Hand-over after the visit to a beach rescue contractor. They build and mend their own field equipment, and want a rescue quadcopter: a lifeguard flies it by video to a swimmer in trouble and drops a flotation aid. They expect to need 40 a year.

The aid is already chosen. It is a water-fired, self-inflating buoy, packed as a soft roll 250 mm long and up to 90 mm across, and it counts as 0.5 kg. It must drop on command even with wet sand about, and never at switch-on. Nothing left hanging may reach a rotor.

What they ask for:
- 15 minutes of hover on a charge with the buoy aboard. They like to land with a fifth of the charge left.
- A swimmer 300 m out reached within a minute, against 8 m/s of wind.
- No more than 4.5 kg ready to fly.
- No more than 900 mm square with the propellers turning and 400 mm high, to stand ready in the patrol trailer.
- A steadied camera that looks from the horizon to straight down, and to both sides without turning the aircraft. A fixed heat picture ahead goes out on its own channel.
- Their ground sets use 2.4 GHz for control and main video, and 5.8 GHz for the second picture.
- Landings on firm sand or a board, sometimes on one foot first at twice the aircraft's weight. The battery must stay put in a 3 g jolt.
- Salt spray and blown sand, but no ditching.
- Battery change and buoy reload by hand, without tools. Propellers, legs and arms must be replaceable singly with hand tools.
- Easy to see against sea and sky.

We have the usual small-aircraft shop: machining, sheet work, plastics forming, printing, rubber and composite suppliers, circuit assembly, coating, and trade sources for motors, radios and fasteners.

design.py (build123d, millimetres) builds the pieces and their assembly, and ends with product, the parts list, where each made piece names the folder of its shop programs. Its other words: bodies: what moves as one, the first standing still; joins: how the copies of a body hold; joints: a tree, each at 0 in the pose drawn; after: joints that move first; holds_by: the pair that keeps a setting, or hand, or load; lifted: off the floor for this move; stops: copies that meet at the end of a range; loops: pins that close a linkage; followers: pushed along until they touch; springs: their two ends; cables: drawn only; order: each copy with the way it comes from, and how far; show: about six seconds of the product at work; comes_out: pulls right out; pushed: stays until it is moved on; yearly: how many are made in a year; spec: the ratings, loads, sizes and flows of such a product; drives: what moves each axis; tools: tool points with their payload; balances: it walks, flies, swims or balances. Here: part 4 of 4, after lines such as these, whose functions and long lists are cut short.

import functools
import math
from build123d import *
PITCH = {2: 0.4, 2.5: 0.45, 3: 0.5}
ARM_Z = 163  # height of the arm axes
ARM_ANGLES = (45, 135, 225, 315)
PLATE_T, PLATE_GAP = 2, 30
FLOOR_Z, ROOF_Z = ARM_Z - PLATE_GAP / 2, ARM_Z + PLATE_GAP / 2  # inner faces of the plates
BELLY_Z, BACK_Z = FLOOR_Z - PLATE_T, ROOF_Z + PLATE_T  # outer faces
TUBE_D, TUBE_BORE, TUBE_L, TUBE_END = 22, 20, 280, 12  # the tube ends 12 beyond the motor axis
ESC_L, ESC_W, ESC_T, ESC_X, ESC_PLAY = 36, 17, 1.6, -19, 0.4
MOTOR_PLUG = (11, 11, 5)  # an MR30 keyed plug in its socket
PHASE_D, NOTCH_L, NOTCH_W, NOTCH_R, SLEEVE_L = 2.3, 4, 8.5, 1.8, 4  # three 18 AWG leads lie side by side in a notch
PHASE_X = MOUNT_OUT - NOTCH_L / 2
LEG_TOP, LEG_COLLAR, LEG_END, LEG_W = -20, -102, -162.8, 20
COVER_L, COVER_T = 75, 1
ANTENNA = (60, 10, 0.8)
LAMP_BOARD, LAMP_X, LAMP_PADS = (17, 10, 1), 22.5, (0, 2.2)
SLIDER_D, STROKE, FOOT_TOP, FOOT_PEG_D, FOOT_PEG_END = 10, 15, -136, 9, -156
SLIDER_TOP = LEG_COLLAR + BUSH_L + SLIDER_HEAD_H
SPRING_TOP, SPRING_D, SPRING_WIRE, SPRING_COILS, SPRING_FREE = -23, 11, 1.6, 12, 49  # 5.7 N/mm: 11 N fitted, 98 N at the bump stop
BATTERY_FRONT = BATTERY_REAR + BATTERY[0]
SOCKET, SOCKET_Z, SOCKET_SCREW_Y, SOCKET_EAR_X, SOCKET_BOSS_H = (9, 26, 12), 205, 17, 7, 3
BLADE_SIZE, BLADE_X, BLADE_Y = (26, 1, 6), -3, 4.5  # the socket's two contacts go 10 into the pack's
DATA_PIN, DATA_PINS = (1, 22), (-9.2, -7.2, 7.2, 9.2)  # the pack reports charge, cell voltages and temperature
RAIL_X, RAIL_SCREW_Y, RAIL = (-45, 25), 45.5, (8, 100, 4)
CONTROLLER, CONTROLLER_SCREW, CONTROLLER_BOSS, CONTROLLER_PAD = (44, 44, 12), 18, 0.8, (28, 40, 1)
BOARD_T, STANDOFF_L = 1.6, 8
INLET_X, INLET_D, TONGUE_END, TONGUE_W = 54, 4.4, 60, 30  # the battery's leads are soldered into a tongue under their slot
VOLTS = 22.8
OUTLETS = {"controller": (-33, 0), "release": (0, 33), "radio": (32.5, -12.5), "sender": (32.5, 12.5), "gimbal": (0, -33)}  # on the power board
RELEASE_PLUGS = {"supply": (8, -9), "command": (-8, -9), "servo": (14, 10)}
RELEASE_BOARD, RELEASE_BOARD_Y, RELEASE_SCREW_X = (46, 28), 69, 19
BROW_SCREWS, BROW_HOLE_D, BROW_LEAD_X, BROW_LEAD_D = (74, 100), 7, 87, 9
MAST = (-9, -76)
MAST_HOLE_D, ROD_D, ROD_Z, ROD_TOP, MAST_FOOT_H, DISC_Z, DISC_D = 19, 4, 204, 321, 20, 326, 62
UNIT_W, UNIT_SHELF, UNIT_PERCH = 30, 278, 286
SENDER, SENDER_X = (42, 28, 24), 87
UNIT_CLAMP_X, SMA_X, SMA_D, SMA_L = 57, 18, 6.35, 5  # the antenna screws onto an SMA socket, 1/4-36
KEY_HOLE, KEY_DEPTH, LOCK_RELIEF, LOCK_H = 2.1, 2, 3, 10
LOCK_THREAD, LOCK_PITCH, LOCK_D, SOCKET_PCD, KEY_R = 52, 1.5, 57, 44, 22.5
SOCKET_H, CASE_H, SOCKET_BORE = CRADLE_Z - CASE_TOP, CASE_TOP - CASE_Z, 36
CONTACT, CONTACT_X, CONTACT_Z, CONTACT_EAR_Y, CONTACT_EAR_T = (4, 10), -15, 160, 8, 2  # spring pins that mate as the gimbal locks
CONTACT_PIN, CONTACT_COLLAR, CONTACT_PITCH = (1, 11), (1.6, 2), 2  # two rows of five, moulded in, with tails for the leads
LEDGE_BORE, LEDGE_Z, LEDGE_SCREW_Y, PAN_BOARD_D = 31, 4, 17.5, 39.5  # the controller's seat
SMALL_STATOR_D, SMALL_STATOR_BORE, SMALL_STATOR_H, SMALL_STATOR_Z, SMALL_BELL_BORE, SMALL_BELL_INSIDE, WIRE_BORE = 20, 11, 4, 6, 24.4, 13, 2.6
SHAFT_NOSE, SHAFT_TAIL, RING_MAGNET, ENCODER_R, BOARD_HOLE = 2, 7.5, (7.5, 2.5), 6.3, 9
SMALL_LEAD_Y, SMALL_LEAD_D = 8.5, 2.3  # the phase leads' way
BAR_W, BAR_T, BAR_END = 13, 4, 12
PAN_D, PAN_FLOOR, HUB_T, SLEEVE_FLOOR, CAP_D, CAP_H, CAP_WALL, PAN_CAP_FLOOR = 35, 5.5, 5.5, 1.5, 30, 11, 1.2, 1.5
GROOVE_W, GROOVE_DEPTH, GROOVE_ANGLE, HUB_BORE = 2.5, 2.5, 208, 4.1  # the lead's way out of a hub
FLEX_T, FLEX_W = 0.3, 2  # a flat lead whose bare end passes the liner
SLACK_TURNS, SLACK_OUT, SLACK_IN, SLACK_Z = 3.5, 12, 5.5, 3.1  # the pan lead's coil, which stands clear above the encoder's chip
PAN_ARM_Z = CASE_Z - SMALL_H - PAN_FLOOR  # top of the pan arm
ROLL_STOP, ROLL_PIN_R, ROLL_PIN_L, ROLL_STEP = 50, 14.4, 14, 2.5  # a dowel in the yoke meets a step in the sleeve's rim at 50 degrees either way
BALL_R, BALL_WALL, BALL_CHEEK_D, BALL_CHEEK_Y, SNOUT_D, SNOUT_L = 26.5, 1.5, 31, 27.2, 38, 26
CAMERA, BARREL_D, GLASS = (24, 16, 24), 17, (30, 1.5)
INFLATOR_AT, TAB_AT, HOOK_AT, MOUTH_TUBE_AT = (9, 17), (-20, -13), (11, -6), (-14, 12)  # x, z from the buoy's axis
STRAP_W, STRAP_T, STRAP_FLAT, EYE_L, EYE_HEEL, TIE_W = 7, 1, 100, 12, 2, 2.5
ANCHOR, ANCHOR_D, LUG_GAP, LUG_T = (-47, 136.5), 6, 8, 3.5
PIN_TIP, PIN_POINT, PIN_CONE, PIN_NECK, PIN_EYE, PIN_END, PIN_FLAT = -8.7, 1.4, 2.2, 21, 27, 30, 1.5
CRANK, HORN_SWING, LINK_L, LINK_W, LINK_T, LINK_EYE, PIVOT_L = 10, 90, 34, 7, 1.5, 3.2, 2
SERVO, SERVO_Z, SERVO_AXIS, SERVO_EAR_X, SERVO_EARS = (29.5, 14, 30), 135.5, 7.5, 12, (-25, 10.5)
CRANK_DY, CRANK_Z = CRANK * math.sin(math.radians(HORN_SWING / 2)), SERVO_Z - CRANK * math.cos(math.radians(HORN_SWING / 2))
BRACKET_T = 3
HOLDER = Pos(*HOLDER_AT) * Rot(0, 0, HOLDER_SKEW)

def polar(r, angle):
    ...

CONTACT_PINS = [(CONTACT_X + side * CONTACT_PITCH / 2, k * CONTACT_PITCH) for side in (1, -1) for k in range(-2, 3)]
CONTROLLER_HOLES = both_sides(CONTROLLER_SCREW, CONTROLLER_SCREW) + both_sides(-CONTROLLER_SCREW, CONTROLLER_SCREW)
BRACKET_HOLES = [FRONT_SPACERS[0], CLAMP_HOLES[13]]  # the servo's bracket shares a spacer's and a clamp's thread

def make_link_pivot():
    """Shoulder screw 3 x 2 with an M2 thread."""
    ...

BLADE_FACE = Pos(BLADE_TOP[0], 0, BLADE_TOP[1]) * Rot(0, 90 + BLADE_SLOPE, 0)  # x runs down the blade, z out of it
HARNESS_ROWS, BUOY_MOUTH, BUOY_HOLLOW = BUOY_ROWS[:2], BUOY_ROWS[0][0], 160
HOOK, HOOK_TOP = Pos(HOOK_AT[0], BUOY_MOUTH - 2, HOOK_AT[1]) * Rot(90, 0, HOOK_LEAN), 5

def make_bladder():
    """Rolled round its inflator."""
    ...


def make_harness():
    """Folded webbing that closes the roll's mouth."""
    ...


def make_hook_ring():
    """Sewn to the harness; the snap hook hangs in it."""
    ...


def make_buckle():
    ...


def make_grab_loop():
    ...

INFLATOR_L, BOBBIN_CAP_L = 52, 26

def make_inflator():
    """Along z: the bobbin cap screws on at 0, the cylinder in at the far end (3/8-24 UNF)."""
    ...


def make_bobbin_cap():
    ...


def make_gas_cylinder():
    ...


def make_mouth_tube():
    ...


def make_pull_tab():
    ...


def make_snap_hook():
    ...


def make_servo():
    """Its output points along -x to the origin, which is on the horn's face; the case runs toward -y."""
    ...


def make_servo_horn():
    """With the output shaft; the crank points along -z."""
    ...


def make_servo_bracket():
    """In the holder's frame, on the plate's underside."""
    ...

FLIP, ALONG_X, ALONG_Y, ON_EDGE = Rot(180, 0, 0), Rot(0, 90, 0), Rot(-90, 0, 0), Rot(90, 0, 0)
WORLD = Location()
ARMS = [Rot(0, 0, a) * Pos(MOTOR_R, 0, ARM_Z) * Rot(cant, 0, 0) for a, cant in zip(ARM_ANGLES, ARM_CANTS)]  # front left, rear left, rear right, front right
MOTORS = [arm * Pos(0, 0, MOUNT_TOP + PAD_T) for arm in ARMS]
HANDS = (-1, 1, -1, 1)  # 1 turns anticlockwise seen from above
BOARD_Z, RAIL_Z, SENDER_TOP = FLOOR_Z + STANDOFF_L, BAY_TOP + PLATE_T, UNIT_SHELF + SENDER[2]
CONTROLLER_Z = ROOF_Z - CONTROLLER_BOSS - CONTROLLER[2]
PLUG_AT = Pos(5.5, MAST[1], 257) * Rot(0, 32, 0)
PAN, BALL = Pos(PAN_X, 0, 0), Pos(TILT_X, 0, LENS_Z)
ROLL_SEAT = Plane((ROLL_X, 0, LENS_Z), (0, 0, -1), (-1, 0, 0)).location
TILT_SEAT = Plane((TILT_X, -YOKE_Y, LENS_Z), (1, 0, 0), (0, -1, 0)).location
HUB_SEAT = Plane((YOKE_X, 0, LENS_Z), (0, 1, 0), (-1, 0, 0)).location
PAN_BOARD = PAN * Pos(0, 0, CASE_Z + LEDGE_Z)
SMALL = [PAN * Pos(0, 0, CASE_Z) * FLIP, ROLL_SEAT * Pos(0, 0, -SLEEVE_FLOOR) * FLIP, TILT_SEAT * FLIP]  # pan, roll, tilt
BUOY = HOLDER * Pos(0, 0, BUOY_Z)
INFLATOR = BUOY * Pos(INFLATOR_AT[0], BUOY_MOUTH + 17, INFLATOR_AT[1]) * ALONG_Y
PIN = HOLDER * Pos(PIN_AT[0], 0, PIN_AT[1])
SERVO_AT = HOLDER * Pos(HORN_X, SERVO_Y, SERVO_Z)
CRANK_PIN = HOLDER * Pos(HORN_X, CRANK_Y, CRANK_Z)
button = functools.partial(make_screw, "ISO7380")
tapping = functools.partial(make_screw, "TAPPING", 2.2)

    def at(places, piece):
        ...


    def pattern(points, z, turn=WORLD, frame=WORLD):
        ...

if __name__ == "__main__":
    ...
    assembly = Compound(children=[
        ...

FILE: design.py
        *at([PIN * Pos(PIN_FLAT, PIN_EYE, 0) * ALONG_X, CRANK_PIN * Rot(0, -90, 0)], make_link_pivot()),  # Link pivot
        HOLDER * Pos(0, 0, BELLY_Z) * make_servo_bracket(),  # Servo bracket-1
        *at(pattern(BRACKET_HOLES, BELLY_Z - BRACKET_T, FLIP), button(3, 10)),  # Bracket screw
        SERVO_AT * make_servo(),  # Servo case-1
        SERVO_AT * Rot(-HORN_SWING / 2, 0, 0) * make_servo_horn(),  # Servo horn-1
        *at([SERVO_AT * Pos(SERVO_EAR_X - 1.5, y, 0) * Rot(0, -90, 0) for y in SERVO_EARS], tapping(6.5)),  # Servo screw
        BUOY * make_bladder(),  # Bladder-1
        BUOY * make_harness(),  # Harness-1
        INFLATOR * make_inflator(),  # Inflator-1
        INFLATOR * make_bobbin_cap(),  # Bobbin cap-1
        INFLATOR * Pos(0, 0, INFLATOR_L) * make_gas_cylinder(),  # Gas cylinder-1
        BUOY * Pos(MOUTH_TUBE_AT[0], BUOY_MOUTH + 2, MOUTH_TUBE_AT[1]) * ALONG_Y * make_mouth_tube(),  # Mouth tube-1
        BUOY * Pos(TAB_AT[0], BUOY_MOUTH + 4, TAB_AT[1]) * ON_EDGE * make_pull_tab(),  # Pull tab-1
        BUOY * HOOK * make_snap_hook(),  # Snap hook-1
        BUOY * HOOK * make_hook_ring(),  # Hook ring-1
        BUOY * make_buckle(),  # Buckle-1
        BUOY * make_grab_loop(),  # Grab loop-1
    ])


# ---------------------------------------------------------------- product
def point(frame, x=0, y=0, z=0):
    return [round(v, 3) for v in (frame * Pos(x, y, z)).position]


def way(frame, x=0, y=0, z=0):
    return [round(v, 5) for v in ((frame * Pos(x, y, z)).position - frame.position).normalized()]


def copies(name, count, group=0):
    """The copies of a piece that belong to one of several like groups."""
    return [f"{name}-{group * count + i + 1}" for i in range(count)]


def each(k, *names):
    return [f"{name}-{k + 1}" for name in names]


def put(names, direction=None, travel=30):
    step = {"put": [names] if isinstance(names, str) else names}
    return step | {"from": direction, "travel": travel} if direction else step


def group(name, *steps):
    return {"group": name, "steps": list(steps)}


def made(name, material, finish, folder=None):
    return {name: {"folder": folder or name.lower().replace(" ", "_"), "material": material, "finish": finish}}


def bought(name, what, finish, material=None, grams=None, **more):
    return {name: {"bought": what, "finish": finish, **({"material": material, "grams": grams} if material else {}), **more}}


def screws(what, *names, finish="blackened steel"):
    return {name: {"bought": what, "finish": finish, "material": "stainless steel 316"} for name in names}


def thread(male, d, start, end, pitch=None):
    return {"male": male, "d": d, "pitch": pitch or PITCH[d], "from": start, "to": end}


PLATE = "aluminium 6061-T6"
ALLOY, BLACK, NYLON = "aluminium 6061-T6", "black anodised", "#1c1c1e plastic"
ROTOR_STATOR, GIMBAL_STATOR = "wound stator 3510, 12 teeth, 350 KV, 22.8 V 20 A", "wound gimbal stator 2004, 9 teeth, 12 V 1 A"
FLOAT, RECEIVER = "self-inflating rescue tube 75 N with water-fired inflator and 16 g CO2 cylinder, packed", "satellite receiver and compass 5 V 0.5 W"
BLADE_SOCKET, EDGING = "blade battery socket 100 A, two poles and four data pins, keyed", "grommet strip for a 2 mm panel, cut to"
CONTACTS = "panel contact block for spring pins, 10 poles, 2 A"
SERVO_NAME = "sealed hobby servo 25 g, metal gears, 5 V, 0.45 N m, with horn"
PIECES = {
    **made("Lower plate", PLATE, BLACK), **made("Upper plate", PLATE, BLACK), **made("Deck", "phenolic laminate", NYLON),
    **made("Damper bracket", PLATE, BLACK), **made("Sprung plate", PLATE, BLACK),
    **made("Lower clamp", ALLOY, BLACK), **made("Upper clamp", ALLOY, BLACK), **made("Rail", ALLOY, BLACK), **made("Battery bay", "PA12", NYLON),
    **made("Controller pad", "silicone", "grey rubber"), **made("Sender pad", "foam", "black foam"), **made("Drag ring", "foam", "black foam"),
    **made("Battery pad", "foam", "black foam"),
    **made("Power board", "FR4", "green plastic"), **made("Release board", "FR4", "green plastic"), **made("Lamp board", "FR4", "white plastic"),
    **made("Root plug", ALLOY, "aluminium"), **made("End plug", ALLOY, "aluminium"), **made("Motor mount", ALLOY, "#303134 anodised"),
    **made("Motor damper", "rubber EPDM", "black rubber"),
    **made("Motor base", ALLOY, BLACK), **made("Motor bell", ALLOY, BLACK), **made("Flux ring", "mild steel S235", "#1c1c1e paint"),
    **made("Motor shaft", "stainless steel 420", "stainless steel"),
    **made("Hub cap", ALLOY, "#9c1c2c anodised"), **made("Upper leg", "PA12", "#303134 plastic"), **made("Antenna cover", "ASA", "#303134 plastic"),
    **made("Front lens", "resin", "#e03030 plastic", "lamp_lens"), **made("Rear lens", "resin", "#e8f4ee plastic", "lamp_lens"),
    **made("Leg bush", "acetal (POM)", NYLON), **made("Leg spring", "stainless steel 304", "stainless steel"), **made("Leg slider", ALLOY, BLACK),
    **made("Foot", "rubber EPDM", "black rubber"),
    **made("Shell", "PC", "#ff3f9f paint"), **made("Left shell post", "PA12", NYLON), **made("Right shell post", "PA12", NYLON),
    **made("Bridge", "PA12", NYLON), **made("Unit base", "PA12", NYLON), **made("Unit clamp", "PA12", NYLON),
    **made("Unit cheek", "aluminium 5052-H32", "aluminium"), **made("Mast foot", ALLOY, BLACK), **made("Mast stud", ALLOY, BLACK),
    **made("Mast head", ALLOY, "aluminium"),
    **made("Gimbal socket", ALLOY, BLACK), **made("Lock ring", "acetal (POM)", NYLON), **made("Gimbal case", ALLOY, BLACK),
    **made("Gimbal motor base", ALLOY, BLACK), **made("Gimbal motor bell", ALLOY, BLACK),
    **made("Gimbal motor shaft", "stainless steel 420", "stainless steel"), **made("Pan cup", ALLOY, BLACK), **made("Pan arm", ALLOY, BLACK),
    **made("Pan cap", "PA12", NYLON), **made("Stop ring", "PA12", NYLON),
    **made("Roll sleeve", ALLOY, BLACK), **made("Roll hub", ALLOY, BLACK), **made("Yoke", ALLOY, BLACK), **made("Joint cap", "PA12", NYLON),
    **made("Balance disc", "stainless steel 316", "stainless steel"),
    **made("Idle pivot", "stainless steel 303", "stainless steel"), **made("Right ball half", "PA12", "#aab2ba paint"),
    **made("Left ball half", "PA12", "#aab2ba paint"), **made("Lens ring", ALLOY, BLACK),
    **made("Buoy holder", "PA12", NYLON), **made("Thimble", ALLOY, "#d9742a anodised"), **made("Release fork", "PA12", "white plastic"),
    **made("Release pin", "stainless steel 316", "stainless steel"), **made("Release link", "phosphor bronze", "bronze"),
    **made("Servo bracket", "PA12", NYLON),

    **bought("Arm tube", "roll-wrapped carbon fibre tube 22 x 20 x 280, supplied cut and drilled", "#26272b plastic", "carbon fibre", 29),
    **bought("Mast rod", "pultruded carbon fibre rod 4 x 117", "#26272b plastic", "carbon fibre", 2.3),
    **bought("Spacer", "aluminium round spacer M3 x 30, threaded, outside 6", BLACK, "aluminium", 1.8,
             threads=[thread(False, 3, [0, 0, 0], [0, 0, PLATE_GAP])]),
    **bought("Standoff", "aluminium round spacer M3 x 8, threaded, outside 6", "aluminium", "aluminium", 0.5,
             threads=[thread(False, 3, [0, 0, 0], [0, 0, STANDOFF_L])]),
    **bought("Battery", "hard-case lithium polymer flight battery 6S 22.8 V 8 Ah 100 A, with protection board, thermistor, data contacts, power button "
             "and two pinch latches", "#8f979f plastic", "cells in a PC case", 950),
    **bought("Battery socket", BLADE_SOCKET, NYLON, "PBT-GF30", 12), **bought("Socket blade", BLADE_SOCKET, "gold", "copper", 1.4),
    **bought("Socket pin", BLADE_SOCKET, "gold", "brass", 0.15),
    **bought("Strap", f"flat silicone band {STRAP_W} x {STRAP_T}, {STRAP_FLAT} flat length", "#d4d6d8 rubber", "silicone", 1.7),
    **bought("Eye tie", "cable tie 2.5 x 100, cut off", "white plastic", "PA6", 0.1),
    **bought("Bump stop", "rubber cord 6, 12 long", "black rubber", "rubber EPDM", 0.4),
    **bought("Anchor sleeve", "aluminium round spacer M3 x 8, plain, outside 6", BLACK, "aluminium", 0.4),
    **bought("Main edging", f"{EDGING} 93", "black rubber", "rubber EPDM", 0.4), **bought("Mast edging", f"{EDGING} 45", "black rubber", "rubber EPDM", 0.2),
    **bought("Servo edging", f"{EDGING} 41", "black rubber", "rubber EPDM", 0.2),
    **bought("Shaft liner", "nylon tube 2.2 x 2.5, 26.5 long", "white plastic", "PA12", 0.03),
    **bought("Phase sleeve", "silicone sleeving 1.8 x 2.5, 6 long", "black rubber", "silicone", 0.02),
    **bought("Limiter ring", "spacer sleeve 3.1 x 4 x 3", "stainless steel", "stainless steel 304", 0.12),
    **bought("Rubber washer", "rubber washer 4 x 6 x 1", "black rubber", "rubber EPDM", 0.02),
    **bought("Safety washer", "snap washer 2.5 x 9 x 1 of a gimbal anti-drop pin", NYLON, "PA6", 0.07, flexible=True),
    **bought("Flight controller", "flight controller 5 W with damped gyroscopes, accelerometers and barometer, 22.8 V input", "#44464a plastic",
             "aluminium case", 48, threads=[thread(False, 3, [x, y, CONTROLLER[2] + CONTROLLER_BOSS - 6], [x, y, CONTROLLER[2] + CONTROLLER_BOSS])
                                            for x, y in CONTROLLER_HOLES]),
    **bought("Radio link", "radio and 720p video link 2.4 GHz, 22.8 V 8 W", "#44464a plastic", "aluminium case", 72),
    **bought("Link antenna", "printed strip antenna 2.4 GHz", "copper", "FR4", 2),
    **bought("Speed controller", "brushless speed controller 6S 20 A, 30 A peak, with MR30 motor plug and lamp output", NYLON, "FR4", 16),
    **bought("Stator core", ROTOR_STATOR, "#5d7f3a paint", "electrical steel", 30), **bought("Stator winding", ROTOR_STATOR, "copper", "copper", 17),
    **bought("Magnets", "14 arc magnets N42SH on a carrier, 40 x 35.6 x 10.5", "nickel", "neodymium", 16),
    **bought("Gimbal stator core", GIMBAL_STATOR, "#5d7f3a paint", "electrical steel", 3.5),
    **bought("Gimbal stator winding", GIMBAL_STATOR, "copper", "copper", 2.2),
    **bought("Gimbal magnets", "12 arc magnets in a steel ring, 24.4 x 20.6 x 5", "nickel", "neodymium", 4.5),
    **bought("Encoder magnet", "ring magnet 7.5 x 4 x 2.5, magnetised across", "nickel", "neodymium", 0.6),
    **bought("Bearing outer", "BEARING 684", "stainless steel"), **bought("Bearing inner", "BEARING 684", "stainless steel"),
    **bought("Lead sleeve", "rubber sleeve 5.5 x 7, 4 long", "black rubber", "rubber EPDM", 0.07),
    **bought("Shim", "shim ring 4 x 5.5 x 0.2", "stainless steel", "stainless steel 304", 0.02), **bought("Circlip", "DIN6799 3.2", "stainless steel"),
    **bought("Gimbal circlip", "shaft circlip DIN 471 4 x 0.4, groove 3.8 x 0.5", "stainless steel", "stainless steel 304", 0.04, flexible=True),
    **bought("Clockwise propeller", "propeller 13.4 x 4.5 inch, clockwise, keyed hub", "#7a1a26 plastic", "PA6-GF30", 19),
    **bought("Anticlockwise propeller", "propeller 13.4 x 4.5 inch, anticlockwise, keyed hub", "#7a1a26 plastic", "PA6-GF30", 19),
    **bought("Video sender", "video transmitter 5.8 GHz, 22.8 V 4 W", "aluminium", "aluminium case", 52,
             threads=[thread(True, SMA_D, [SMA_X, 0, SENDER[2]], [SMA_X, 0, SENDER[2] + SMA_L], 25.4 / 36)]),
    **bought("Sender antenna", "clover-leaf antenna 5.8 GHz", "#e4e6dc plastic", "ABS", 7, threads=[thread(False, SMA_D, [0, 0, 0], [0, 0, SMA_L], 25.4 / 36)]),
    **bought("Thermal camera", "thermal camera core 5 V 0.5 W", NYLON, "aluminium case", 9),
    **bought("Receiver base", RECEIVER, NYLON, "ABS", 30), **bought("Receiver dome", RECEIVER, "white plastic", "ABS", 8),
    **bought("Receiver plug", "in-line keyed plug, 4 poles", NYLON, "PVC", 3),
    **bought("Damper ball", "gimbal damping ball 14 mm", "black rubber", "silicone", 1.5), **bought("Safety pin", "gimbal anti-drop pin", NYLON, "PA6", 0.3),
    **bought("Gimbal controller", "gimbal controller with pan driver, magnetic encoder, video output and spring pins, 22.8 V 9 W, 12 V and 5 V out",
             "green plastic", "FR4", 6),
    **bought("Contact block", CONTACTS, NYLON, "PBT-GF30", 0.6), **bought("Contact pin", CONTACTS, "gold", "brass", 0.07),
    **bought("Axis board", "gimbal motor driver with magnetic encoder, 12 V 1 A", "green plastic", "FR4", 2),
    **bought("Camera module", "camera module 12 megapixel, 94 degree lens, with inertial sensor, 5 V 2 W", NYLON, "aluminium and glass", 32),
    **bought("Lens glass", "glass window 30 x 1.5", "clear", "glass", 2.7),
    **bought("Servo case", SERVO_NAME, "#8a8e92 plastic", "PA6-GF30 and aluminium", 23),
    **bought("Servo horn", SERVO_NAME, NYLON, "aluminium", 2, threads=[thread(False, 2, [0, 0, -CRANK], [3.5, 0, -CRANK])]),
    **bought("Link pivot", "shoulder screw 3 x 2, M2", "stainless steel", "stainless steel 316", 0.4, threads=[thread(True, 2, [0, 0, 0], [0, 0, -3])]),
    **bought("Bladder", FLOAT, "#e6c020 fabric", "fabric", 215), **bought("Harness", FLOAT, "black fabric", "fabric", 55),
    **bought("Inflator", FLOAT, NYLON, "PA6-GF30", 62, threads=[thread(True, 18, [0, 0, -10], [0, 0, 0], 1.5),
        thread(False, 9.52, [0, 0, INFLATOR_L - 9], [0, 0, INFLATOR_L], 25.4 / 24)]),
    **bought("Bobbin cap", FLOAT, "#2438b0 plastic", "PA6", 18, threads=[thread(False, 18, [0, 0, -10], [0, 0, 0], 1.5)]),
    **bought("Gas cylinder", FLOAT, "zinc steel", "steel", 60, threads=[thread(True, 9.52, [0, 0, -8.5], [0, 0, 0], 25.4 / 24)]),
    **bought("Hook ring", FLOAT, "stainless steel", "stainless steel 316", 0.4), **bought("Buckle", FLOAT, NYLON, "PA6", 3),
    **bought("Grab loop", FLOAT, "white fabric", "fabric", 2),
    **bought("Mouth tube", FLOAT, "#44464a plastic", "polyurethane", 9), **bought("Pull tab", FLOAT, "#e2402c plastic", "PA6", 3),
    **bought("Snap hook", FLOAT, "stainless steel", "stainless steel 316", 12),
    # Every screw that goes into metal gets a drop of medium threadlocker.
    **screws("ISO7380 M3x5", "Board screw"), **screws("ISO7380 M3x6", "Radio screw", "Post screw", "Standoff screw", "Controller screw"),
    **screws("ISO7380 M3x8", "Belly screw", "Motor screw", "Mast screw"),
    **screws("ISO7380 M3x10", "Bay screw", "Deck screw", "Holder screw", "Bracket screw", "Unit clamp screw"), **screws("ISO7380 M3x12", "Brow screw"),
    **screws("ISO7380 M3x20", "Bridge screw", "Anchor screw"),
    **screws("ISO10511 M3", "Anchor nut", finish="stainless steel"), **screws("DIN137 M3", "Wave washer"),
    **screws("ISO7380 M3x25", "Pinch screw", finish="stainless steel"), **screws("ISO7380 M2.5x8", "Gimbal socket screw"),
    **screws("ISO7380 M2.5x6", "Fork screw"), **screws("ISO4026 M3x4", "Mast set screw"),
    **screws("ISO7380 M3x25", "Clamp screw"), **screws("ISO4762 M3x16", "Propeller screw"), **screws("ISO4762 M2.5x12", "Leg screw"),
    **screws("ISO4762 M2.5x6", "Keeper screw"), **screws("ISO7089 M2.5", "Leg washer"), **screws("ISO7089 M2", "Tilt washer"),
    **screws("ISO7045 M2x3", "Mast head screw", finish="stainless steel"), **screws("ISO7045 M2x4", "Driver screw", "Pan cap screw", "Contact screw"),
    **screws("ISO7045 M2x5", "Tilt screw"), **screws("ISO7045 M2x6", "Cap screw", finish="stainless steel"),
    **screws("ISO10642 M2x6", "Case screw"), **screws("ISO10642 M2x8", "Base screw"), **screws("ISO10642 M2x12", "Pan screw", "Yoke screw"),
    **screws("TAPPING 2.2x6.5", "Socket screw", "Cheek screw", "Servo screw"), **screws("TAPPING 2.2x9.5", "Ball screw"),
    **screws("TAPPING 2.9x6.5", "Unit screw", finish="stainless steel"),
    **screws("ISO2338 2x6", "Key pin", "Stop pin", "Cup pin", "Hub pin", "Mast pin", finish="stainless steel"),
    **screws("ISO2338 2x4", "Case pin", finish="stainless steel"), **screws("ISO2338 2x14", "Roll stop pin", finish="stainless steel"),
    **screws("ISO2338 3x6", "Arm pin", finish="stainless steel"),
    **{name: {"bought": "INSERT M3x4"} for name in ("Deck insert", "Post insert", "Bridge insert", "Unit insert")},
    **{name: {"bought": "INSERT M2.5x4"} for name in ("Keeper insert", "Fork insert")},
}
PIECES["Shell"]["inside"] = "#e6cdb8 plastic"
PIECES["Gimbal socket"]["threads"] = [thread(True, LOCK_THREAD, [0, 0, 0], [0, 0, SOCKET_H], LOCK_PITCH)]
PIECES["Lock ring"]["threads"] = [thread(False, LOCK_THREAD, [0, 0, LOCK_RELIEF], [0, 0, LOCK_H], LOCK_PITCH)]

CORNERS = ("front left", "rear left", "rear right", "front right")
PROPELLERS = ("Clockwise propeller-1", "Anticlockwise propeller-1", "Clockwise propeller-2", "Anticlockwise propeller-2")
POSTS = ("Left shell post-1", "Right shell post-1")
LENSES = ("Front lens-1", "Rear lens-1", "Rear lens-2", "Front lens-2")
FLOAT_PARTS = each(0, "Bladder", "Harness", "Inflator", "Bobbin cap", "Gas cylinder", "Mouth tube", "Pull tab", "Snap hook", "Hook ring", "Buckle", "Grab loop")
X, Y, Z, BACK, RIGHT, BELOW = [1, 0, 0], [0, 1, 0], [0, 0, 1], [-1, 0, 0], [0, -1, 0], [0, 0, -1]


def small_stator(k):
    return [*each(k, "Gimbal motor base", "Gimbal stator core", "Gimbal stator winding", "Phase sleeve"), *copies("Bearing outer", 2, 4 + k)]


def small_rotor(k):
    return [*each(k, "Gimbal motor bell", "Gimbal magnets", "Gimbal motor shaft", "Shaft liner", "Gimbal circlip", "Encoder magnet"), f"Shim-{5 + k}",
            *copies("Bearing inner", 2, 4 + k)]


def arm_end(k):
    return [f"Joint cap-{k + 1}", *copies("Base screw", 2, k), *copies("Driver screw", 2, k), *copies("Cap screw", 2, k)]


BODIES = {
    "frame": ["Lower plate-1"],
    **{f"{c} rotor": [*each(k, "Motor bell", "Flux ring", "Magnets", "Motor shaft", "Shim", "Circlip", "Hub cap"), PROPELLERS[k],
                      *copies("Bearing inner", 2, k), *copies("Hub pin", 2, k), *copies("Wave washer", 2, k), *copies("Propeller screw", 2, k)]
       for k, c in enumerate(CORNERS)},
    **{f"{c} foot": each(k, "Leg slider", "Bump stop", "Foot") for k, c in enumerate(CORNERS)},
    "pan arm": [*small_rotor(0), *small_stator(1), *each(0, "Pan cup", "Cup pin", "Pan arm", "Pan cap", "Roll sleeve", "Axis board"), *copies("Pan screw", 2),
                *copies("Pan cap screw", 2), *arm_end(0)],
    "stop ring": ["Stop ring-1"],
    "yoke": [*small_rotor(1), *small_stator(2), *each(0, "Roll hub", "Yoke", "Roll stop pin", "Idle pivot", "Stop pin", "Balance disc"), "Axis board-2",
             "Bearing inner-15", *copies("Yoke screw", 2), *arm_end(1), *arm_end(2)],
    "camera": [*small_rotor(2), *each(0, "Right ball half", "Left ball half", "Camera module", "Lens ring", "Lens glass"), "Bearing outer-15",
               *copies("Tilt washer", 2), *copies("Tilt screw", 2), *copies("Ball screw", 2)],
    "horn": ["Servo horn-1", "Link pivot-2"], "link": ["Release link-1"], "pin": ["Release pin-1", "Link pivot-1"],
    "strap": each(0, "Strap", "Thimble", "Eye tie"), "buoy": FLOAT_PARTS,
}


# A motor's bearings are pressed into its base, and its shaft is held between its collar and a circlip.
# Boards, antennas, lenses and the lens ring are bedded in silicone that peels for a repair; the speed controller's silicone conducts heat.
def arm_joins(k):
    pairs = [("Root plug", "Arm tube", "glue"), ("End plug", "Arm tube", "glue"), ("Speed controller", "End plug", "glue"),
             ("Motor mount", "Arm tube", "clamp"), ("Lead sleeve", "Motor mount", "glue"),
             ("Stator core", "Motor base", "glue"), ("Motor shaft", "Motor bell", "press"), ("Flux ring", "Motor bell", "press"),
             ("Magnets", "Flux ring", "glue"),
             ("Lamp board", "Upper leg", "glue"), ("Link antenna", "Upper leg", "glue"), ("Antenna cover", "Upper leg", "glue"),
             ("Keeper insert", "Upper leg", "press"), ("Foot", "Leg slider", "press"), ("Bump stop", "Leg slider", "press")]
    return [*[[*each(k, a, b), how] for a, b, how in pairs], [LENSES[k], f"Upper leg-{k + 1}", "glue"],
            *[[pin, plug, "glue"] for pin, plug in zip(copies("Arm pin", 2, k), each(k, "Root plug", "End plug"))],
            *[[pin, f"Motor bell-{k + 1}", "glue"] for pin in copies("Hub pin", 2, k)],
            *[[c, f"Arm tube-{k + 1}", "clamp"] for c in copies("Lower clamp", 2, k) + copies("Upper clamp", 2, k)],
            *[[b, f"Motor base-{k + 1}", "press"] for b in copies("Bearing outer", 2, k)],
            *[[b, f"Motor shaft-{k + 1}", "press"] for b in copies("Bearing inner", 2, k)]]


def small_joins(k):
    pairs = [("Gimbal stator core", "Gimbal motor base", "glue"), ("Gimbal motor shaft", "Gimbal motor bell", "press"),
             ("Gimbal magnets", "Gimbal motor bell", "glue"), ("Encoder magnet", "Gimbal motor shaft", "glue"), ("Phase sleeve", "Gimbal motor base", "press"),
             ("Shaft liner", "Gimbal motor shaft", "glue")]
    return [*[[*each(k, a, b), how] for a, b, how in pairs], *[[b, f"Gimbal motor base-{k + 1}", "press"] for b in copies("Bearing outer", 2, 4 + k)],
            *[[b, f"Gimbal motor shaft-{k + 1}", "press"] for b in copies("Bearing inner", 2, 4 + k)]]


JOINS = [
    *[j for k in range(4) for j in arm_joins(k)], *[j for k in range(3) for j in small_joins(k)],
    *[[*each(0, a, b), how] for a, b, how in [
        ("Controller pad", "Upper plate", "glue"), ("Battery", "Battery bay", "snap"), ("Battery pad", "Battery bay", "glue"),
        ("Unit insert", "Unit base", "press"), ("Sender pad", "Unit clamp", "glue"), ("Drag ring", "Sprung plate", "glue"),
        ("Main edging", "Upper plate", "snap"), ("Mast edging", "Upper plate", "snap"), ("Servo edging", "Lower plate", "snap"),
        ("Case pin", "Gimbal case", "glue"), ("Cup pin", "Pan cup", "glue"), ("Roll stop pin", "Yoke", "glue"),
        ("Thermal camera", "Unit base", "glue"),
        # The receiver is turned until its lead points away from the stud's flat, and the head's screw holds it so while the glue sets
        ("Mast rod", "Mast stud", "glue"), ("Mast rod", "Mast head", "glue"), ("Receiver base", "Mast head", "glue"),
        ("Key pin", "Gimbal socket", "glue"), ("Stop pin", "Idle pivot", "glue"),
        ("Camera module", "Right ball half", "glue"),
        ("Lens ring", "Right ball half", "glue"), ("Lens ring", "Left ball half", "glue"),
        ("Strap", "Thimble", "tie"), ("Eye tie", "Strap", "tie"),
        ("Hook ring", "Snap hook", "linked"),
        ("Harness", "Bladder", "glue"), ("Grab loop", "Bladder", "glue"),
        ("Inflator", "Harness", "glue"), ("Mouth tube", "Harness", "glue"), ("Hook ring", "Harness", "glue"), ("Buckle", "Bladder", "glue")]],
    ["Bearing outer-15", "Left ball half-1", "glue"], ["Bearing inner-15", "Idle pivot-1", "press"],
    *[[pad, "Deck-1", "glue"] for pad in copies("Battery pad", 3)[1:]], *[[pin, "Mast foot-1", "glue"] for pin in copies("Mast pin", 2)],
    *[[i, "Release fork-1", "press"] for i in copies("Fork insert", 2)],
    *[[i, "Battery bay-1", "press"] for i in copies("Deck insert", 4)], *[[i, "Bridge-1", "press"] for i in copies("Bridge insert", 2)],
    *[j for k, post in enumerate(POSTS) for j in ([f"Post insert-{k + 1}", post, "press"], [post, "Shell-1", "glue"])],
    *[[ball, plate, "snap"] for ball in copies("Damper ball", 4) for plate in ("Damper bracket-1", "Sprung plate-1")],
    ["Safety pin-1", "Damper ball-1", "press"], ["Safety pin-2", "Damper ball-4", "press"],
]


def bearing(i):
    return [f"Bearing outer-{i}", f"Bearing inner-{i}"]


# No press force passes through a bearing's balls. The upper bearing goes on the bare shaft, and into the base by a sleeve on its outer ring;
# the lower one follows by a sleeve on both rings, with the shaft's nose backed; the bell goes on last, with the shaft's tail on the anvil.
def arm_steps(k):
    arm, n = ARMS[k], k + 1
    up, down, out, inward = way(arm, z=1), way(arm, z=-1), way(arm, x=1), way(arm, x=-1)
    return [
        group(f"bell {n}", put(f"Motor bell-{n}"), put(f"Flux ring-{n}", down, 25), put(f"Magnets-{n}", down, 25), put(copies("Hub pin", 2, k), up, 10)),
        group(f"shaft {n}", put(f"Motor shaft-{n}"), put(bearing(2 * n), down, 25)),
        group(f"motor {n}", put(f"Motor base-{n}"), put(f"@shaft {n}", up, 25), put(bearing(2 * n - 1), down, 10),
              put(f"Shim-{n}", down, 8), {"put": [f"Circlip-{n}"], "path": [[4.2 * v for v in out], [8 * v for v in down]]},
              put(each(k, "Stator core", "Stator winding"), up, 30), put(f"@bell {n}", up, 30)),
        group(f"tube {n}", put(f"Arm tube-{n}"), put(f"Root plug-{n}", inward, 65), put(f"End plug-{n}", out, 55), put(copies("Arm pin", 2, k), down, 10),
              put(f"Speed controller-{n}", out, 55)),
        group(f"leg {n}", put(f"Upper leg-{n}"), put(f"Keeper insert-{n}", inward, 15), put(f"Lamp board-{n}", inward, 50), put(LENSES[k], out, 10),
              put(f"Link antenna-{n}", way(arm * BLADE_FACE, z=1), 15), put(f"Antenna cover-{n}", way(arm * BLADE_FACE, z=1), 15)),
        group(f"slider {n}", put(f"Leg slider-{n}"), put(f"Bump stop-{n}", up, 10), put(f"Leg bush-{n}", down, 90), put(f"Foot-{n}", down, 40)),
        group(f"arm {n}", put(f"Motor mount-{n}"), put(f"Motor damper-{n}", up, 10), put(copies("Limiter ring", 4, k), up, 10),
              put(f"@motor {n}", up, 15), put(f"Lead sleeve-{n}", out, 10), put(copies("Rubber washer", 4, k), down, 40),
              put(copies("Motor screw", 4, k), down, 40), put(f"@tube {n}", inward, 40), put(f"Pinch screw-{n}", way(arm, y=-1), 35),
              put(f"@leg {n}", out, 55),
              *[{"put": copies(name, 4, k)[i::2], "path": [[15 * v for v in down], [30 * v for v in way(arm, y=side)]]}
                for name in ("Leg washer", "Leg screw") for i, side in enumerate((1, -1))],
              put(f"Leg spring-{n}", down, 85), put(f"@slider {n}", down, 50), put(f"Keeper screw-{n}", inward, 15)),
    ]


def small_steps(k):
    n, up, down = k + 1, way(SMALL[k], z=1), way(SMALL[k], z=-1)
    return [
        group(f"gimbal bell {n}", put(f"Gimbal motor bell-{n}"), put(f"Gimbal magnets-{n}", down, 22)),
        group(f"gimbal shaft {n}", put(f"Gimbal motor shaft-{n}"), put(bearing(8 + 2 * n), down, 25)),
        group(f"gimbal motor {n}", put(f"Gimbal motor base-{n}"), put(f"Phase sleeve-{n}", down, 10), put(f"@gimbal shaft {n}", up, 25),
              put(bearing(7 + 2 * n), down, 18), put(f"Shim-{4 + n}", down, 12), put(f"Gimbal circlip-{n}", down, 12),
              put(each(k, "Gimbal stator core", "Gimbal stator winding"), up, 16), put(f"@gimbal bell {n}", up, 25),
              put(f"Encoder magnet-{n}", down, 6), put(f"Shaft liner-{n}", up, 30)),
    ]


def arm_end_steps(k, board, side):
    return [put(copies("Base screw", 2, k), side, 15), put(board, side, 10), put(copies("Driver screw", 2, k), side, 10), put(f"Joint cap-{k + 1}", side, 15),
            put(copies("Cap screw", 2, k), side, 15)]


ALONG_STRAP, AGAINST_STRAP, ALONG_BUOY, AGAINST_BUOY = way(HOLDER, x=1), way(HOLDER, x=-1), way(HOLDER, y=1), way(HOLDER, y=-1)
ORDER = [
    *[s for k in range(4) for s in arm_steps(k)], *[s for k in range(3) for s in small_steps(k)],
    group("idle pivot", put("Idle pivot-1"), put("Stop pin-1", RIGHT, 10), put(bearing(15), RIGHT, 10)),
    group("pan cup", put("Pan cup-1"), put("Cup pin-1", BELOW, 12)),
    group("ball", put("Right ball half-1"), put("@gimbal motor 3", RIGHT, 22), put(copies("Tilt washer", 2), Y, 20), put(copies("Tilt screw", 2), Y, 20),
          put("Camera module-1", Y, 25), put("Left ball half-1", Y, 20),
          put(copies("Ball screw", 2), RIGHT, 30), put("@idle pivot", Y, 12), put("Lens glass-1", X, 10), put("Lens ring-1", X, 10)),
    group("yoke", put("Yoke-1"), put("Roll stop pin-1", BACK, 10), put("Roll hub-1", BACK, 15), put("@gimbal motor 2", BACK, 12),
          put(copies("Yoke screw", 2), X, 50), put("@ball", BELOW, 40), *arm_end_steps(1, "Axis board-2", RIGHT), *arm_end_steps(2, "Balance disc-1", Y),
          put("Roll sleeve-1", BACK, 25)),
    group("gimbal", put("Gimbal case-1"), put("Case pin-1", BELOW, 10), put("Lock ring-1", BELOW, 20), put("@gimbal motor 1", BELOW, 15),
          put(copies("Case screw", 2), Z, 25), put("Gimbal controller-1", Z, 20), put(copies("Driver screw", 2, 3), Z, 20), put("Stop ring-1", BELOW, 20),
          put("@pan cup", BELOW, 22), put("Pan arm-1", BELOW, 20), put(copies("Pan screw", 2), BELOW, 60), put("Pan cap-1", BELOW, 60),
          put(copies("Pan cap screw", 2), BELOW, 60), put("@yoke", X, 90), *arm_end_steps(0, "Axis board-1", BACK)),
    group("gimbal mount", put("Sprung plate-1"), put("Gimbal socket-1", BELOW, 10), put(copies("Gimbal socket screw", 3), Z, 12), put("Key pin-1", BELOW, 10),
          put(["Contact block-1", *copies("Contact pin", 10)], Z, 12), put(copies("Contact screw", 2), Z, 10),
          put("Drag ring-1", BELOW, 15), put(copies("Damper ball", 4), Z, 10), put("Damper bracket-1", Z, 10), put(copies("Safety pin", 2), Z, 35),
          put(copies("Safety washer", 2), BELOW, 12)),
    group("mast foot", put("Mast foot-1"), put(copies("Mast pin", 2), BELOW, 10)),
    group("upper plate", put("Upper plate-1"), put("Controller pad-1", BELOW, 10), put("Flight controller-1", BELOW, 10),
          put(copies("Controller screw", 4), Z, 12), put("@mast foot", Z, 10), put("Mast screw-1", BELOW, 25), put(["Main edging-1", "Mast edging-1"], Z, 10)),
    group("bay", put("Battery bay-1"), put(copies("Deck insert", 4), Z, 10), put("Battery pad-1", BACK, 10),
          put(["Battery socket-1", *copies("Socket blade", 2), *copies("Socket pin", 4)], X, 26), put(copies("Socket screw", 2), X, 12)),
    group("deck", put("Deck-1"), put(copies("Battery pad", 3)[1:], BELOW, 10)),
    group("fork", put("Release fork-1"), put(copies("Fork insert", 2), Z, 10)),
    group("bridge", put("Bridge-1"), put(copies("Bridge insert", 2), Z, 25)),
    *[group(f"post {k + 1}", put(post), put(f"Post insert-{k + 1}", BELOW, 12)) for k, post in enumerate(POSTS)],
    group("shell", put("Shell-1"), put("@post 1", [0, -1, -1], 100), put("@post 2", [0, 1, -1], 100)),
    group("servo", put("Servo bracket-1"), put(["Servo case-1", "Servo horn-1"], BELOW, 20),
          put(copies("Servo screw", 2), AGAINST_STRAP, 25)),
    group("mast", put("Mast rod-1"), put("Mast stud-1", BELOW, 15), put("Mast head-1", Z, 15), put("Mast head screw-1", X, 15),
          put(["Receiver base-1", "Receiver dome-1"], Z, 10)),
    group("unit base", put("Unit base-1"), put("Unit insert-1", Z, 10), put("Thermal camera-1", Z, 20)),
    group("unit clamp", put("Unit clamp-1"), put("Sender pad-1", BELOW, 10)),
    group("strap", put("Thimble-1"), put("Strap-1") | {"in_place": "wound"}, put("Eye tie-1") | {"in_place": "tied"}, put("Anchor sleeve-1", ALONG_BUOY, 12)),
    put("Lower plate-1"), put("Servo edging-1", Z, 10), put(copies("Lower clamp", 8), Z), put(copies("Spacer", 6), Z), put(copies("Belly screw", 18), BELOW),
    put(copies("Standoff", 6), Z, 40), put(copies("Standoff screw", 6), BELOW),
    put(["Power board-1", "Release board-1"], Z, 40), put(copies("Board screw", 6), Z, 40),
    put("@fork", BELOW), put(copies("Fork screw", 2), Z, 40), put("@servo", BELOW), put(copies("Bracket screw", 2), BELOW, 40),
    put("Buoy holder-1", BELOW), put(copies("Holder screw", 2), BELOW, 40),
    *[put(f"@arm {k + 1}", Z, 50) for k in range(4)], put(copies("Upper clamp", 8), Z), put("@upper plate", Z, 40), put(copies("Clamp screw", 16), Z, 50),
    put("@bay", Z, 40), put(copies("Bay screw", 4), Z, 65), put("@deck", Z), put(copies("Rail", 2), Z), put(copies("Deck screw", 4), Z),
    put("Radio link-1", Z), put(copies("Radio screw", 4), Z),
    put("@gimbal mount", Z, 110), put("@bridge", Z, 80), put(copies("Bridge screw", 2), Z, 110), put("@gimbal", BELOW, 170),
    put("@shell", Z, 160), put(copies("Post screw", 2), BELOW, 190), put("@unit base", Z, 50), put(copies("Brow screw", 2), Z, 65),
    put("Video sender-1", Z, 45),
    put("@unit clamp", Z), put("Unit clamp screw-1", Z), put("Sender antenna-1", Z), put("Unit cheek-1", Y), put(copies("Cheek screw", 2), Y),
    put("Unit cheek-2", RIGHT), put(copies("Cheek screw", 2, 1), RIGHT), put(copies("Unit screw", 3), Y), put(copies("Unit screw", 3, 1), RIGHT),
    put("@mast", Z, 130), put("Mast set screw-1", BACK, 50), put("Receiver plug-1", RIGHT, 60), put("Battery-1", BACK, 200),
    put(FLOAT_PARTS, BELOW, 150), put("@strap", BELOW, 150), put("Anchor screw-1", AGAINST_BUOY, 25), put("Anchor nut-1", ALONG_BUOY, 10),
    put("Release pin-1", ALONG_BUOY, 32), put("Release link-1", BELOW, 30),
    put("Link pivot-1", ALONG_STRAP, 12), put("Link pivot-2", AGAINST_STRAP, 12),
    *[s for k in range(4) for s in (put(PROPELLERS[k], way(ARMS[k], z=1)), put(f"Hub cap-{k + 1}", way(ARMS[k], z=1)),
                                    put(copies("Wave washer", 2, k), way(ARMS[k], z=1)), put(copies("Propeller screw", 2, k), way(ARMS[k], z=1)))],
]

def via(body, frame, at, heading):
    return [body, point(frame, *at), way(frame, *heading)]


def fixed(at, heading):
    return via("frame", WORLD, at, heading)


def cable(d, finish, *through):
    return {"d": d, "finish": finish, "through": list(through)}


def outlet(name, heading):
    return fixed((*OUTLETS[name], BOARD_Z + BOARD_T), heading)


def release_plug(name, heading):
    return via("frame", Pos(0, RELEASE_BOARD_Y, BOARD_Z), (*RELEASE_PLUGS[name], BOARD_T), heading)


def cores(d, colours, *through):
    """Cores side by side."""
    shifts = [(k - (len(colours) - 1) / 2) * d / math.sqrt(3) for k in range(len(colours))]
    return [cable(d, f"{colour} rubber", *[[body, [round(v + shift, 3) for v in at], heading] for body, at, heading in through])
            for shift, colour in zip(shifts, colours)]


def flex(*through):
    return cores(FLEX_T, ("black", "black"), *through)


def arm_cables(k):
    arm, hub, ahead = ARMS[k], Rot(0, 0, ARM_ANGLES[k]), (1, 0, 0)
    root, esc_in, esc_out = TUBE_END - TUBE_L, ESC_X - ESC_L / 2 + 1, ESC_X + ESC_L / 2 - 1
    on = functools.partial(via, "frame")
    side = math.copysign(1, polar(1, ARM_ANGLES[k])[1])
    lane = side * (13 if k in (0, 3) else 10)
    return [
        *[cable(2.4, colour, on(hub, (37, y, BOARD_Z + BOARD_T), (1, 0, 0.4)), on(arm, (root + 2, y, -1), ahead), on(arm, (esc_in - 25, y, -1), ahead),
                on(arm, (esc_in, y, -1), ahead))
          for y, colour in ((2.5, "red rubber"), (-2.5, "black rubber"))],
        cable(1.6, "grey rubber", on(hub, (29, 0, CONTROLLER_Z + 4), ahead), on(arm, (root + 2, 0, 2.5), ahead), on(arm, (esc_in, 0, 2.5), ahead)),
        *[cable(PHASE_D, "black rubber", on(arm, (ESC_X + ESC_L / 2 + MOTOR_PLUG[0], 1.3 * y, 0), ahead), on(arm, (PHASE_X, y, 7), (0, 0, 1)),
                on(MOTORS[k], (PHASE_X, y, 0), (0, 0, 1)), on(MOTORS[k], (PHASE_X - 2, y, 7.4), (-0.5, 0, 1)))
          for y in (-PHASE_D, 0, PHASE_D)],
        *[cable(1, colour, on(arm, (esc_out, y, -3.2), ahead), on(arm, (13, y, -3.2), ahead), on(arm, (LAMP_X - LAMP_BOARD[2], LAMP_PADS[1], z), ahead))
          for y, z, colour in ((3.4, 1.8, "red rubber"), (2.2, -1.8, "black rubber"))],
        cable(1.2, "grey rubber", fixed((RAIL_X[1] - 5, lane, RAIL_Z + 13), ahead), fixed((42, lane, RAIL_Z + 9), (1, 0, -1)), fixed((58.5, lane, 205), BELOW),
              fixed((58, lane, ARM_Z + 13), (-0.1, 0, -1)),
              *([fixed((46, side * 22, ARM_Z + 6), (-0.5, side, -0.2))] if k in (0, 3) else [fixed((25, side * 29, ARM_Z + 10), (-1, 0.2 * side, 0)),
                  fixed((-20, side * 29, ARM_Z + 10), (-1, 0, 0))]),
              on(arm, (root + 4, 0, 5), ahead), on(arm, (root + 110, 0, 4), ahead), on(arm, (esc_in - 12, 0, -5.3), ahead), on(arm, (13, 0, -5.3), ahead),
              on(arm, (20.6, 0, -11), (0.3, 0, -1)),
              on(arm, (22.8, 0, -24), BELOW), on(arm * BLADE_FACE, (COVER_L / 2 - ANTENNA[0] / 2, 0, -COVER_T - 1.2), ahead)),
    ]


def groove(body, hub):
    """The lead's way from a hollow shaft out through a hub's groove."""
    x, y = polar(1, GROOVE_ANGLE)
    return [via(body, hub, (0, 0, 3), BELOW), via(body, hub, (2.5 * x, 2.5 * y, 1.2), (x, y, 0)), via(body, hub, (12 * x, 12 * y, 1.2), (x, y, 0))]


def into_shaft(body, seat, tail):
    """From an axis board's socket over the magnet into the shaft, whose end stands 'tail' above the seat."""
    return [via(body, seat, (0, 5.8, BAR_T + 1.8), (0, -0.6, 1)), via(body, seat, (0, 2, tail + 1.3), RIGHT), via(body, seat, (0, 0, tail - 0.8), BELOW)]


def slack_loop():
    """A coil on edge, like a clock spring, which takes up the pan axis's twist from stop to stop."""
    turn, tail = round(360 * SLACK_TURNS), SHAFT_TAIL - LEDGE_Z
    laps = [via("frame", PAN_BOARD, (*polar(SLACK_OUT - (SLACK_OUT - SLACK_IN) * a / turn, a), SLACK_Z), (*polar(1, a + 92), 0)) for a in range(45, turn, 45)]
    return [via("frame", PAN_BOARD, (14.5, 0, 1.8), (-0.6, 1, 0.2)), *laps, via("frame", PAN_BOARD, (-4.5, -1.5, tail + 1), (1, -0.5, 0.6)),
            via("frame", PAN_BOARD, (-1.5, -0.5, tail + 1.8), (1, 0.4, 0)), via("frame", PAN_BOARD, (0, 0, tail - 0.2), BELOW)]


def small_phases(body, motor, back):
    """From the driver behind a gimbal motor, through the hole in its board, to the winding."""
    places = [(x, SMALL_LEAD_Y + y) for x, y in (polar(0.45, a) for a in (90, 210, 330))]
    return [cable(0.7, "black rubber", via(body, motor, (x, y, -back - 1), Z), via(body, motor, (x, y, SMALL_STATOR_Z - 0.5), Z)) for x, y in places]


def onto_board(body, seat):
    return [via(body, seat, (-CAP_D / 2 - 3, 0, BAR_T + 0.4), X), via(body, seat, (-8.8, 0, BAR_T + 1.6), X)]


def contact(k, heading):
    return via("frame", PAN, (*CONTACT_PINS[k], CONTACT_Z + CONTACT_PIN[1]), heading)


# Battery rail: 22.8 V from the pack, which has the switch and the overcurrent protection; 22 A in hover, 80 A peak;
#   two 12 AWG leads from the socket, soldered into the power board; a data lead from the socket's four pins to the flight controller.
#   Each rotor motor: its 20 A speed controller, fed by a 16 AWG pair from an XT30 socket; throttle lead from the flight controller;
#   three 18 AWG phase leads with an MR30 plug; a two-core lead to the lamp board (5 V, 40 mA).
#   Flight controller, radio link, video sender, gimbal controller and release board: one two-core lead each from the power board's fused outlets, 2 A.
# Gimbal rails, from the gimbal controller: 12 V, 0.7 A (3 A peak) for its own pan driver and the two axis boards; 5 V, 0.4 A for the camera.
#   Supply, control and video leads end on the contact block, which the controller's spring pins meet.
#   Three flat leads run through the hollow shafts, from the controller to the roll board, the tilt board and the camera;
#   each board drives its motor and reads its encoder magnet. The video comes back that way, and goes from the block to the radio link.
# Release rail: 5 V, 2 A from the release board, behind its own fuse, by a three-core lead to the servo;
#   the board passes the flight controller's command to the servo only while the guard line is armed.
#   Its three plugs differ, so that none fits another's socket: supply JST PH 2, command JST PH 3, servo JST XH 3.
# Receiver: 5 V from the flight controller. Thermal camera: 5 V from the video sender. Radio link: a coaxial lead to each leg's antenna.
# There are no brakes and no stop button: a stick command cuts the throttle.
BOARD_TOP, CONTROLLER_MID = BOARD_Z + BOARD_T, CONTROLLER_Z + CONTROLLER[2] / 2
CABLES = [
    *[c for k in range(4) for c in arm_cables(k)],
    *[cable(4, colour, fixed((BATTERY_FRONT + BLADE_X + BLADE_SIZE[0] / 2, y, SOCKET_Z), X), fixed((INLET_X, y, 193), BELOW),
            fixed((INLET_X, y, BOARD_TOP), BELOW))
      for y, colour in ((BLADE_Y, "red rubber"), (-BLADE_Y, "black rubber"))],
    cable(1.6, "grey rubber", fixed((BATTERY_FRONT + 10, DATA_PINS[1] - 1, SOCKET_Z), X), fixed((48, -8.5, 197), BELOW), fixed((48, -8.5, ROOF_Z), BELOW),
          fixed((41, -7, CONTROLLER_MID), BACK), fixed((CONTROLLER[0] / 2 + 1, -5, CONTROLLER_MID), BACK)),
    cable(2, "red rubber", outlet("controller", Z), fixed((-CONTROLLER[0] / 2 - 1, 0, CONTROLLER_MID), X)),
    cable(2, "red rubber", outlet("release", (0.3, 0.6, 1)), fixed((8, 48, BOARD_TOP + 9), Y), release_plug("supply", (0, 0.6, -1))),
    cable(1.6, "grey rubber", fixed((-8, CONTROLLER[1] / 2 + 1, CONTROLLER_MID), Y), fixed((-8, 48, CONTROLLER_MID - 2), (0, 1, -0.3)),
          release_plug("command", (0, 0.4, -1))),
    *cores(1.2, ("black", "red", "grey"), release_plug("servo", (1, 0, 0.7)), fixed((28, 76, BOARD_TOP + 3), (1, 0, -0.3)),
           fixed((39, 74, FLOOR_Z - 1), (0.5, 0, -1)),
          fixed((56, 64, BELLY_Z - 6), (0.6, -1, 0)),
          fixed((81, 14, BELLY_Z - 9), RIGHT), via("frame", SERVO_AT, (29, SERVO_AXIS, -1), RIGHT)),
    cable(2.4, "black rubber", outlet("radio", (0.6, 0, 1)), fixed((49, -14, BACK_Z), Z), fixed((49, -18, 225), Z),
          fixed((RAIL_X[1] - 5, -18, RAIL_Z + 15), BACK)),
    cable(2, "grey rubber", fixed((CONTROLLER[0] / 2 + 1, 14, CONTROLLER_MID), X), fixed((49, 14, BACK_Z + 2), Z), fixed((49, 18, 225), Z),
          fixed((RAIL_X[1] - 5, 18, RAIL_Z + 15), BACK)),
    cable(2.4, "black rubber", outlet("sender", (0.6, 0, 1)), fixed((48, 9, BACK_Z), Z), fixed((50, 7, 209), (0.5, -0.3, 1)),
          fixed((72, 1, 226), (1, 0, 0.6)), fixed((BROW_LEAD_X, 0, 247), Z), fixed((BROW_LEAD_X, -1.5, UNIT_SHELF), Z)),
    cable(1.8, "black rubber", fixed((BROW_LEAD_X + 1, 3, UNIT_SHELF), (0.6, 0, -0.7)), fixed((102, 4, 268.8), (1, 0, -0.25)),
          fixed((122, 4, 265.2), (1, 0, -0.2)), fixed((131, 4, 262), (1, 0, 0)),
          fixed((137, 4, 269), Z), fixed((129, 4, 279), (-0.5, 0, 1)), fixed((128, 4, UNIT_PERCH), Z)),
    cable(2.8, "black rubber", fixed((MAST[0] + DISC_D / 2 + 8, MAST[1], DISC_Z + 4.5), X), fixed((42, MAST[1], 317), BELOW),
          fixed((35, MAST[1], 291), (-0.6, 0, -1)), via("frame", PLUG_AT, (0, 0, 15), BELOW)),
    cable(2.8, "black rubber", via("frame", PLUG_AT, (0, 0, -15), BELOW), fixed((-3.8, MAST[1] + 1, 222), (0, 0.15, -1)),
          fixed((3, -66, BACK_Z + 6), (0, 0.1, -1)), fixed((8, -52, CONTROLLER_MID - 1), Y),
          fixed((8, -CONTROLLER[1] / 2 - 1, CONTROLLER_MID), Y)),
    cable(2.4, "black rubber", outlet("gimbal", (0.5, 0, 1)), fixed((22, -30, 171), (1, 0.3, 0)), fixed((47, -16, 163), (1, 0.5, -0.1)),
          fixed((68, -9, 166), (1, 0.2, 0.3)), fixed((88, -4, 172.5), X), contact(5, (1, 0, -0.3))),
    cable(1.6, "grey rubber", fixed((CONTROLLER[0] / 2 + 1, 0, CONTROLLER_MID), X), fixed((60, 0, 170), X), fixed((88, 3, 172.5), X), contact(9, (1, 0, -0.3))),
    cable(1.8, "grey rubber", contact(2, Z), fixed((102, -2, 184), Z), fixed((88, -6, 212), (-1, 0, 1)), fixed((58, -5, 234), (-1, 0, 0.6)),
          fixed((RAIL_X[1] - 5, -4, RAIL_Z + 13), BACK)),
    *flex(*slack_loop(), *groove("pan arm", PAN * Pos(0, 0, PAN_ARM_Z)), via("pan arm", WORLD, (96, -8.8, PAN_ARM_Z + 1.2), (-1, -0.1, 0)),
         via("pan arm", WORLD, (88, -3, PAN_ARM_Z + 0.4), (-1, 0.6, 0)), via("pan arm", WORLD, (82, 0, PAN_ARM_Z - 3.1), (-0.65, 0, -0.76)),
         via("pan arm", WORLD, (68.3, 0, 105.8), (-0.65, 0, -0.76)), *onto_board("pan arm", ROLL_SEAT)),
    *flex(*into_shaft("pan arm", ROLL_SEAT, SHAFT_TAIL - SLEEVE_FLOOR), *groove("yoke", HUB_SEAT), via("yoke", BALL, (-32.9, -17, 4.5), (0.1, -1, -0.3)),
         via("yoke", BALL, (-27.9, -27.4, 1), (0.7, -0.7, -0.15)), *onto_board("yoke", TILT_SEAT)),
    *flex(*into_shaft("yoke", TILT_SEAT, SHAFT_TAIL), via("camera", BALL, (0, -CAMERA[1] / 2, 0), Y)),
    *[c for body, motor, back in zip(("frame", "pan arm", "yoke"), SMALL, (LEDGE_Z, SLEEVE_FLOOR + BAR_T, BAR_T)) for c in small_phases(body, motor, back)],
    cable(1.5, "red fabric", via("buoy", BUOY, (TAB_AT[0], BUOY_MOUTH + 3, TAB_AT[1]), Y),
          via("buoy", BUOY, (TAB_AT[0] + 7, BUOY_MOUTH + 28, TAB_AT[1] + 5), (0.5, 1, 0.4)),
          via("buoy", INFLATOR, (-8.8, 8.8, 22), (1, -1, 0))),  # the lanyard that fires the inflator by hand
]

ROTOR_RPM, OPEN = 7500, {"release": HORN_SWING}
product = {
    "name": "Beach rescue quadcopter",
    "yearly": 40,
    "pieces": PIECES,
    "bodies": BODIES,
    "joins": JOINS,
    "joints": [
        *[{"name": f"{c} rotor", "type": "hinge", "on": "frame", "moves": f"{c} rotor", "at": point(m), "axis": way(m, z=1)} for c, m in zip(CORNERS, MOTORS)],
        *[{"name": f"{c} leg", "type": "slide", "on": "frame", "moves": f"{c} foot", "at": point(arm, z=LEG_COLLAR), "axis": way(arm, z=1),
           "range": [0, STROKE]} for c, arm in zip(CORNERS, ARMS)],
        {"name": "pan", "type": "hinge", "on": "frame", "moves": "pan arm", "at": point(SMALL[0]), "axis": Z, "range": [-320, 320]},
        {"name": "stop ring", "type": "hinge", "on": "pan arm", "moves": "stop ring", "at": point(SMALL[0]), "axis": Z, "range": [-164, 164]},
        {"name": "roll", "type": "hinge", "on": "pan arm", "moves": "yoke", "at": point(SMALL[1]), "axis": X, "range": [-ROLL_STOP, ROLL_STOP]},
        {"name": "tilt", "type": "hinge", "on": "yoke", "moves": "camera", "at": point(BALL), "axis": Y, "range": [-30, 90]},
        {"name": "release", "type": "hinge", "on": "frame", "moves": "horn", "at": point(SERVO_AT), "axis": ALONG_STRAP, "range": [0, HORN_SWING]},
        {"name": "link", "type": "hinge", "on": "horn", "moves": "link", "at": point(CRANK_PIN), "axis": ALONG_STRAP},
        {"name": "pin", "type": "slide", "on": "frame", "moves": "pin", "at": point(PIN), "axis": ALONG_BUOY, "range": [0, 2 * CRANK_DY]},
        {"name": "strap", "type": "hinge", "on": "frame", "moves": "strap", "at": point(HOLDER, ANCHOR[0], 0, ANCHOR[1]), "axis": ALONG_BUOY, "range": [0, 100],
         "after": OPEN, "lifted": True,
         "holds_by": ["Thimble-1", "Release pin-1"]},
        {"name": "drop", "type": "slide", "on": "frame", "moves": "buoy", "at": point(BUOY), "axis": BELOW, "range": [0, 60], "after": OPEN | {"strap": 100},
         "comes_out": True, "lifted": True,
         "holds_by": ["Bladder-1", "Strap-1"]},
    ],
    "loops": [{"between": ["link", "pin"], "at": point(PIN, PIN_FLAT, PIN_EYE), "axis": ALONG_STRAP}],
    "followers": [{"joint": "stop ring", "between": ["Stop ring-1", "Case pin-1"], "pushed": True}],
    "stops": [*[s for k, c in enumerate(CORNERS) for s in ({"joint": f"{c} leg", "at": 0, "between": each(k, "Leg slider", "Leg bush")},
                                                           {"joint": f"{c} leg", "at": STROKE, "between": each(k, "Bump stop", "Upper leg")})],
              *[{"joint": "roll", "at": a, "between": ["Roll stop pin-1", "Roll sleeve-1"]} for a in (-ROLL_STOP, ROLL_STOP)]],
    "springs": [{"copy": f"Leg spring-{k + 1}", "from": ["frame", point(arm, z=SPRING_TOP)], "to": [f"{c} foot", point(arm, z=SLIDER_TOP)]}
                for k, (c, arm) in enumerate(zip(CORNERS, ARMS))],
    "drives": [
        *[{"joint": f"{c} rotor", "by": each(k, "Stator core", "Magnets"), "rated": 0.3, "peak": 0.5, "speed": ROTOR_RPM * 6, "brake": False}
          for k, c in enumerate(CORNERS)],
        *[{"joint": j, "by": each(k, "Gimbal stator core", "Gimbal magnets"), "rated": 0.02, "peak": 0.035, "speed": speed, "brake": False}
          for k, (j, speed) in enumerate((("pan", 180), ("roll", 180), ("tilt", 120)))],
        {"joint": "release", "by": ["Servo case-1", "Servo horn-1"], "rated": 0.15, "peak": 0.45, "speed": 400, "brake": False},
    ],
    "tools": [{"on": "Buoy holder-1", "at": point(BUOY), "payload_kg": 0.5}, {"on": "Lens glass-1", "at": point(BALL, SNOUT_L + 4), "payload_kg": 0}],
    "balances": True,
    "cables": CABLES,
    "order": ORDER,
    "show": [
        {"move": {**{f"{c} rotor": hand * 1080 for c, hand in zip(CORNERS, HANDS)}, "pan": -200, "roll": 20, "tilt": 35}, "seconds": 1.5,
         "steady": True},
        {"move": {**{f"{c} rotor": hand * 2160 for c, hand in zip(CORNERS, HANDS)}, "pan": 60, "roll": -20, "tilt": -20}, "seconds": 1.5,
         "steady": True},
        {"move": {**{f"{c} rotor": hand * 2880 for c, hand in zip(CORNERS, HANDS)}, "pan": 0, "roll": 0, "tilt": 90}, "seconds": 1, "steady": True},
        {"move": {**{f"{c} rotor": hand * 3240 for c, hand in zip(CORNERS, HANDS)}, **OPEN}, "seconds": 0.5, "steady": True},
        {"move": {**{f"{c} rotor": hand * 3780 for c, hand in zip(CORNERS, HANDS)}, "strap": 100}, "seconds": 0.75, "steady": True},
        {"move": {**{f"{c} rotor": hand * 4320 for c, hand in zip(CORNERS, HANDS)}, "drop": 60}, "seconds": 0.75, "steady": True},
    ],
    "spec": {
        "grams": 4200, "volts": VOLTS, "watts": 510, "run_hours": 0.25,
        "work": [{"drive": "release", "by": "motor", "out": "pin", "travel": 14, "newtons": 20, "rated": 450}],  # against the friction of a wet, sandy strap
        # Full thrust, a landing on one foot at twice the weight, and the battery at 3 g
        "loads": [{"on": "Hub cap-1", "newtons": 21, "way": Z}, {"on": "Foot-1", "newtons": 82, "way": Z}, {"on": "Battery-1", "newtons": 28, "way": BACK}],
    },
}
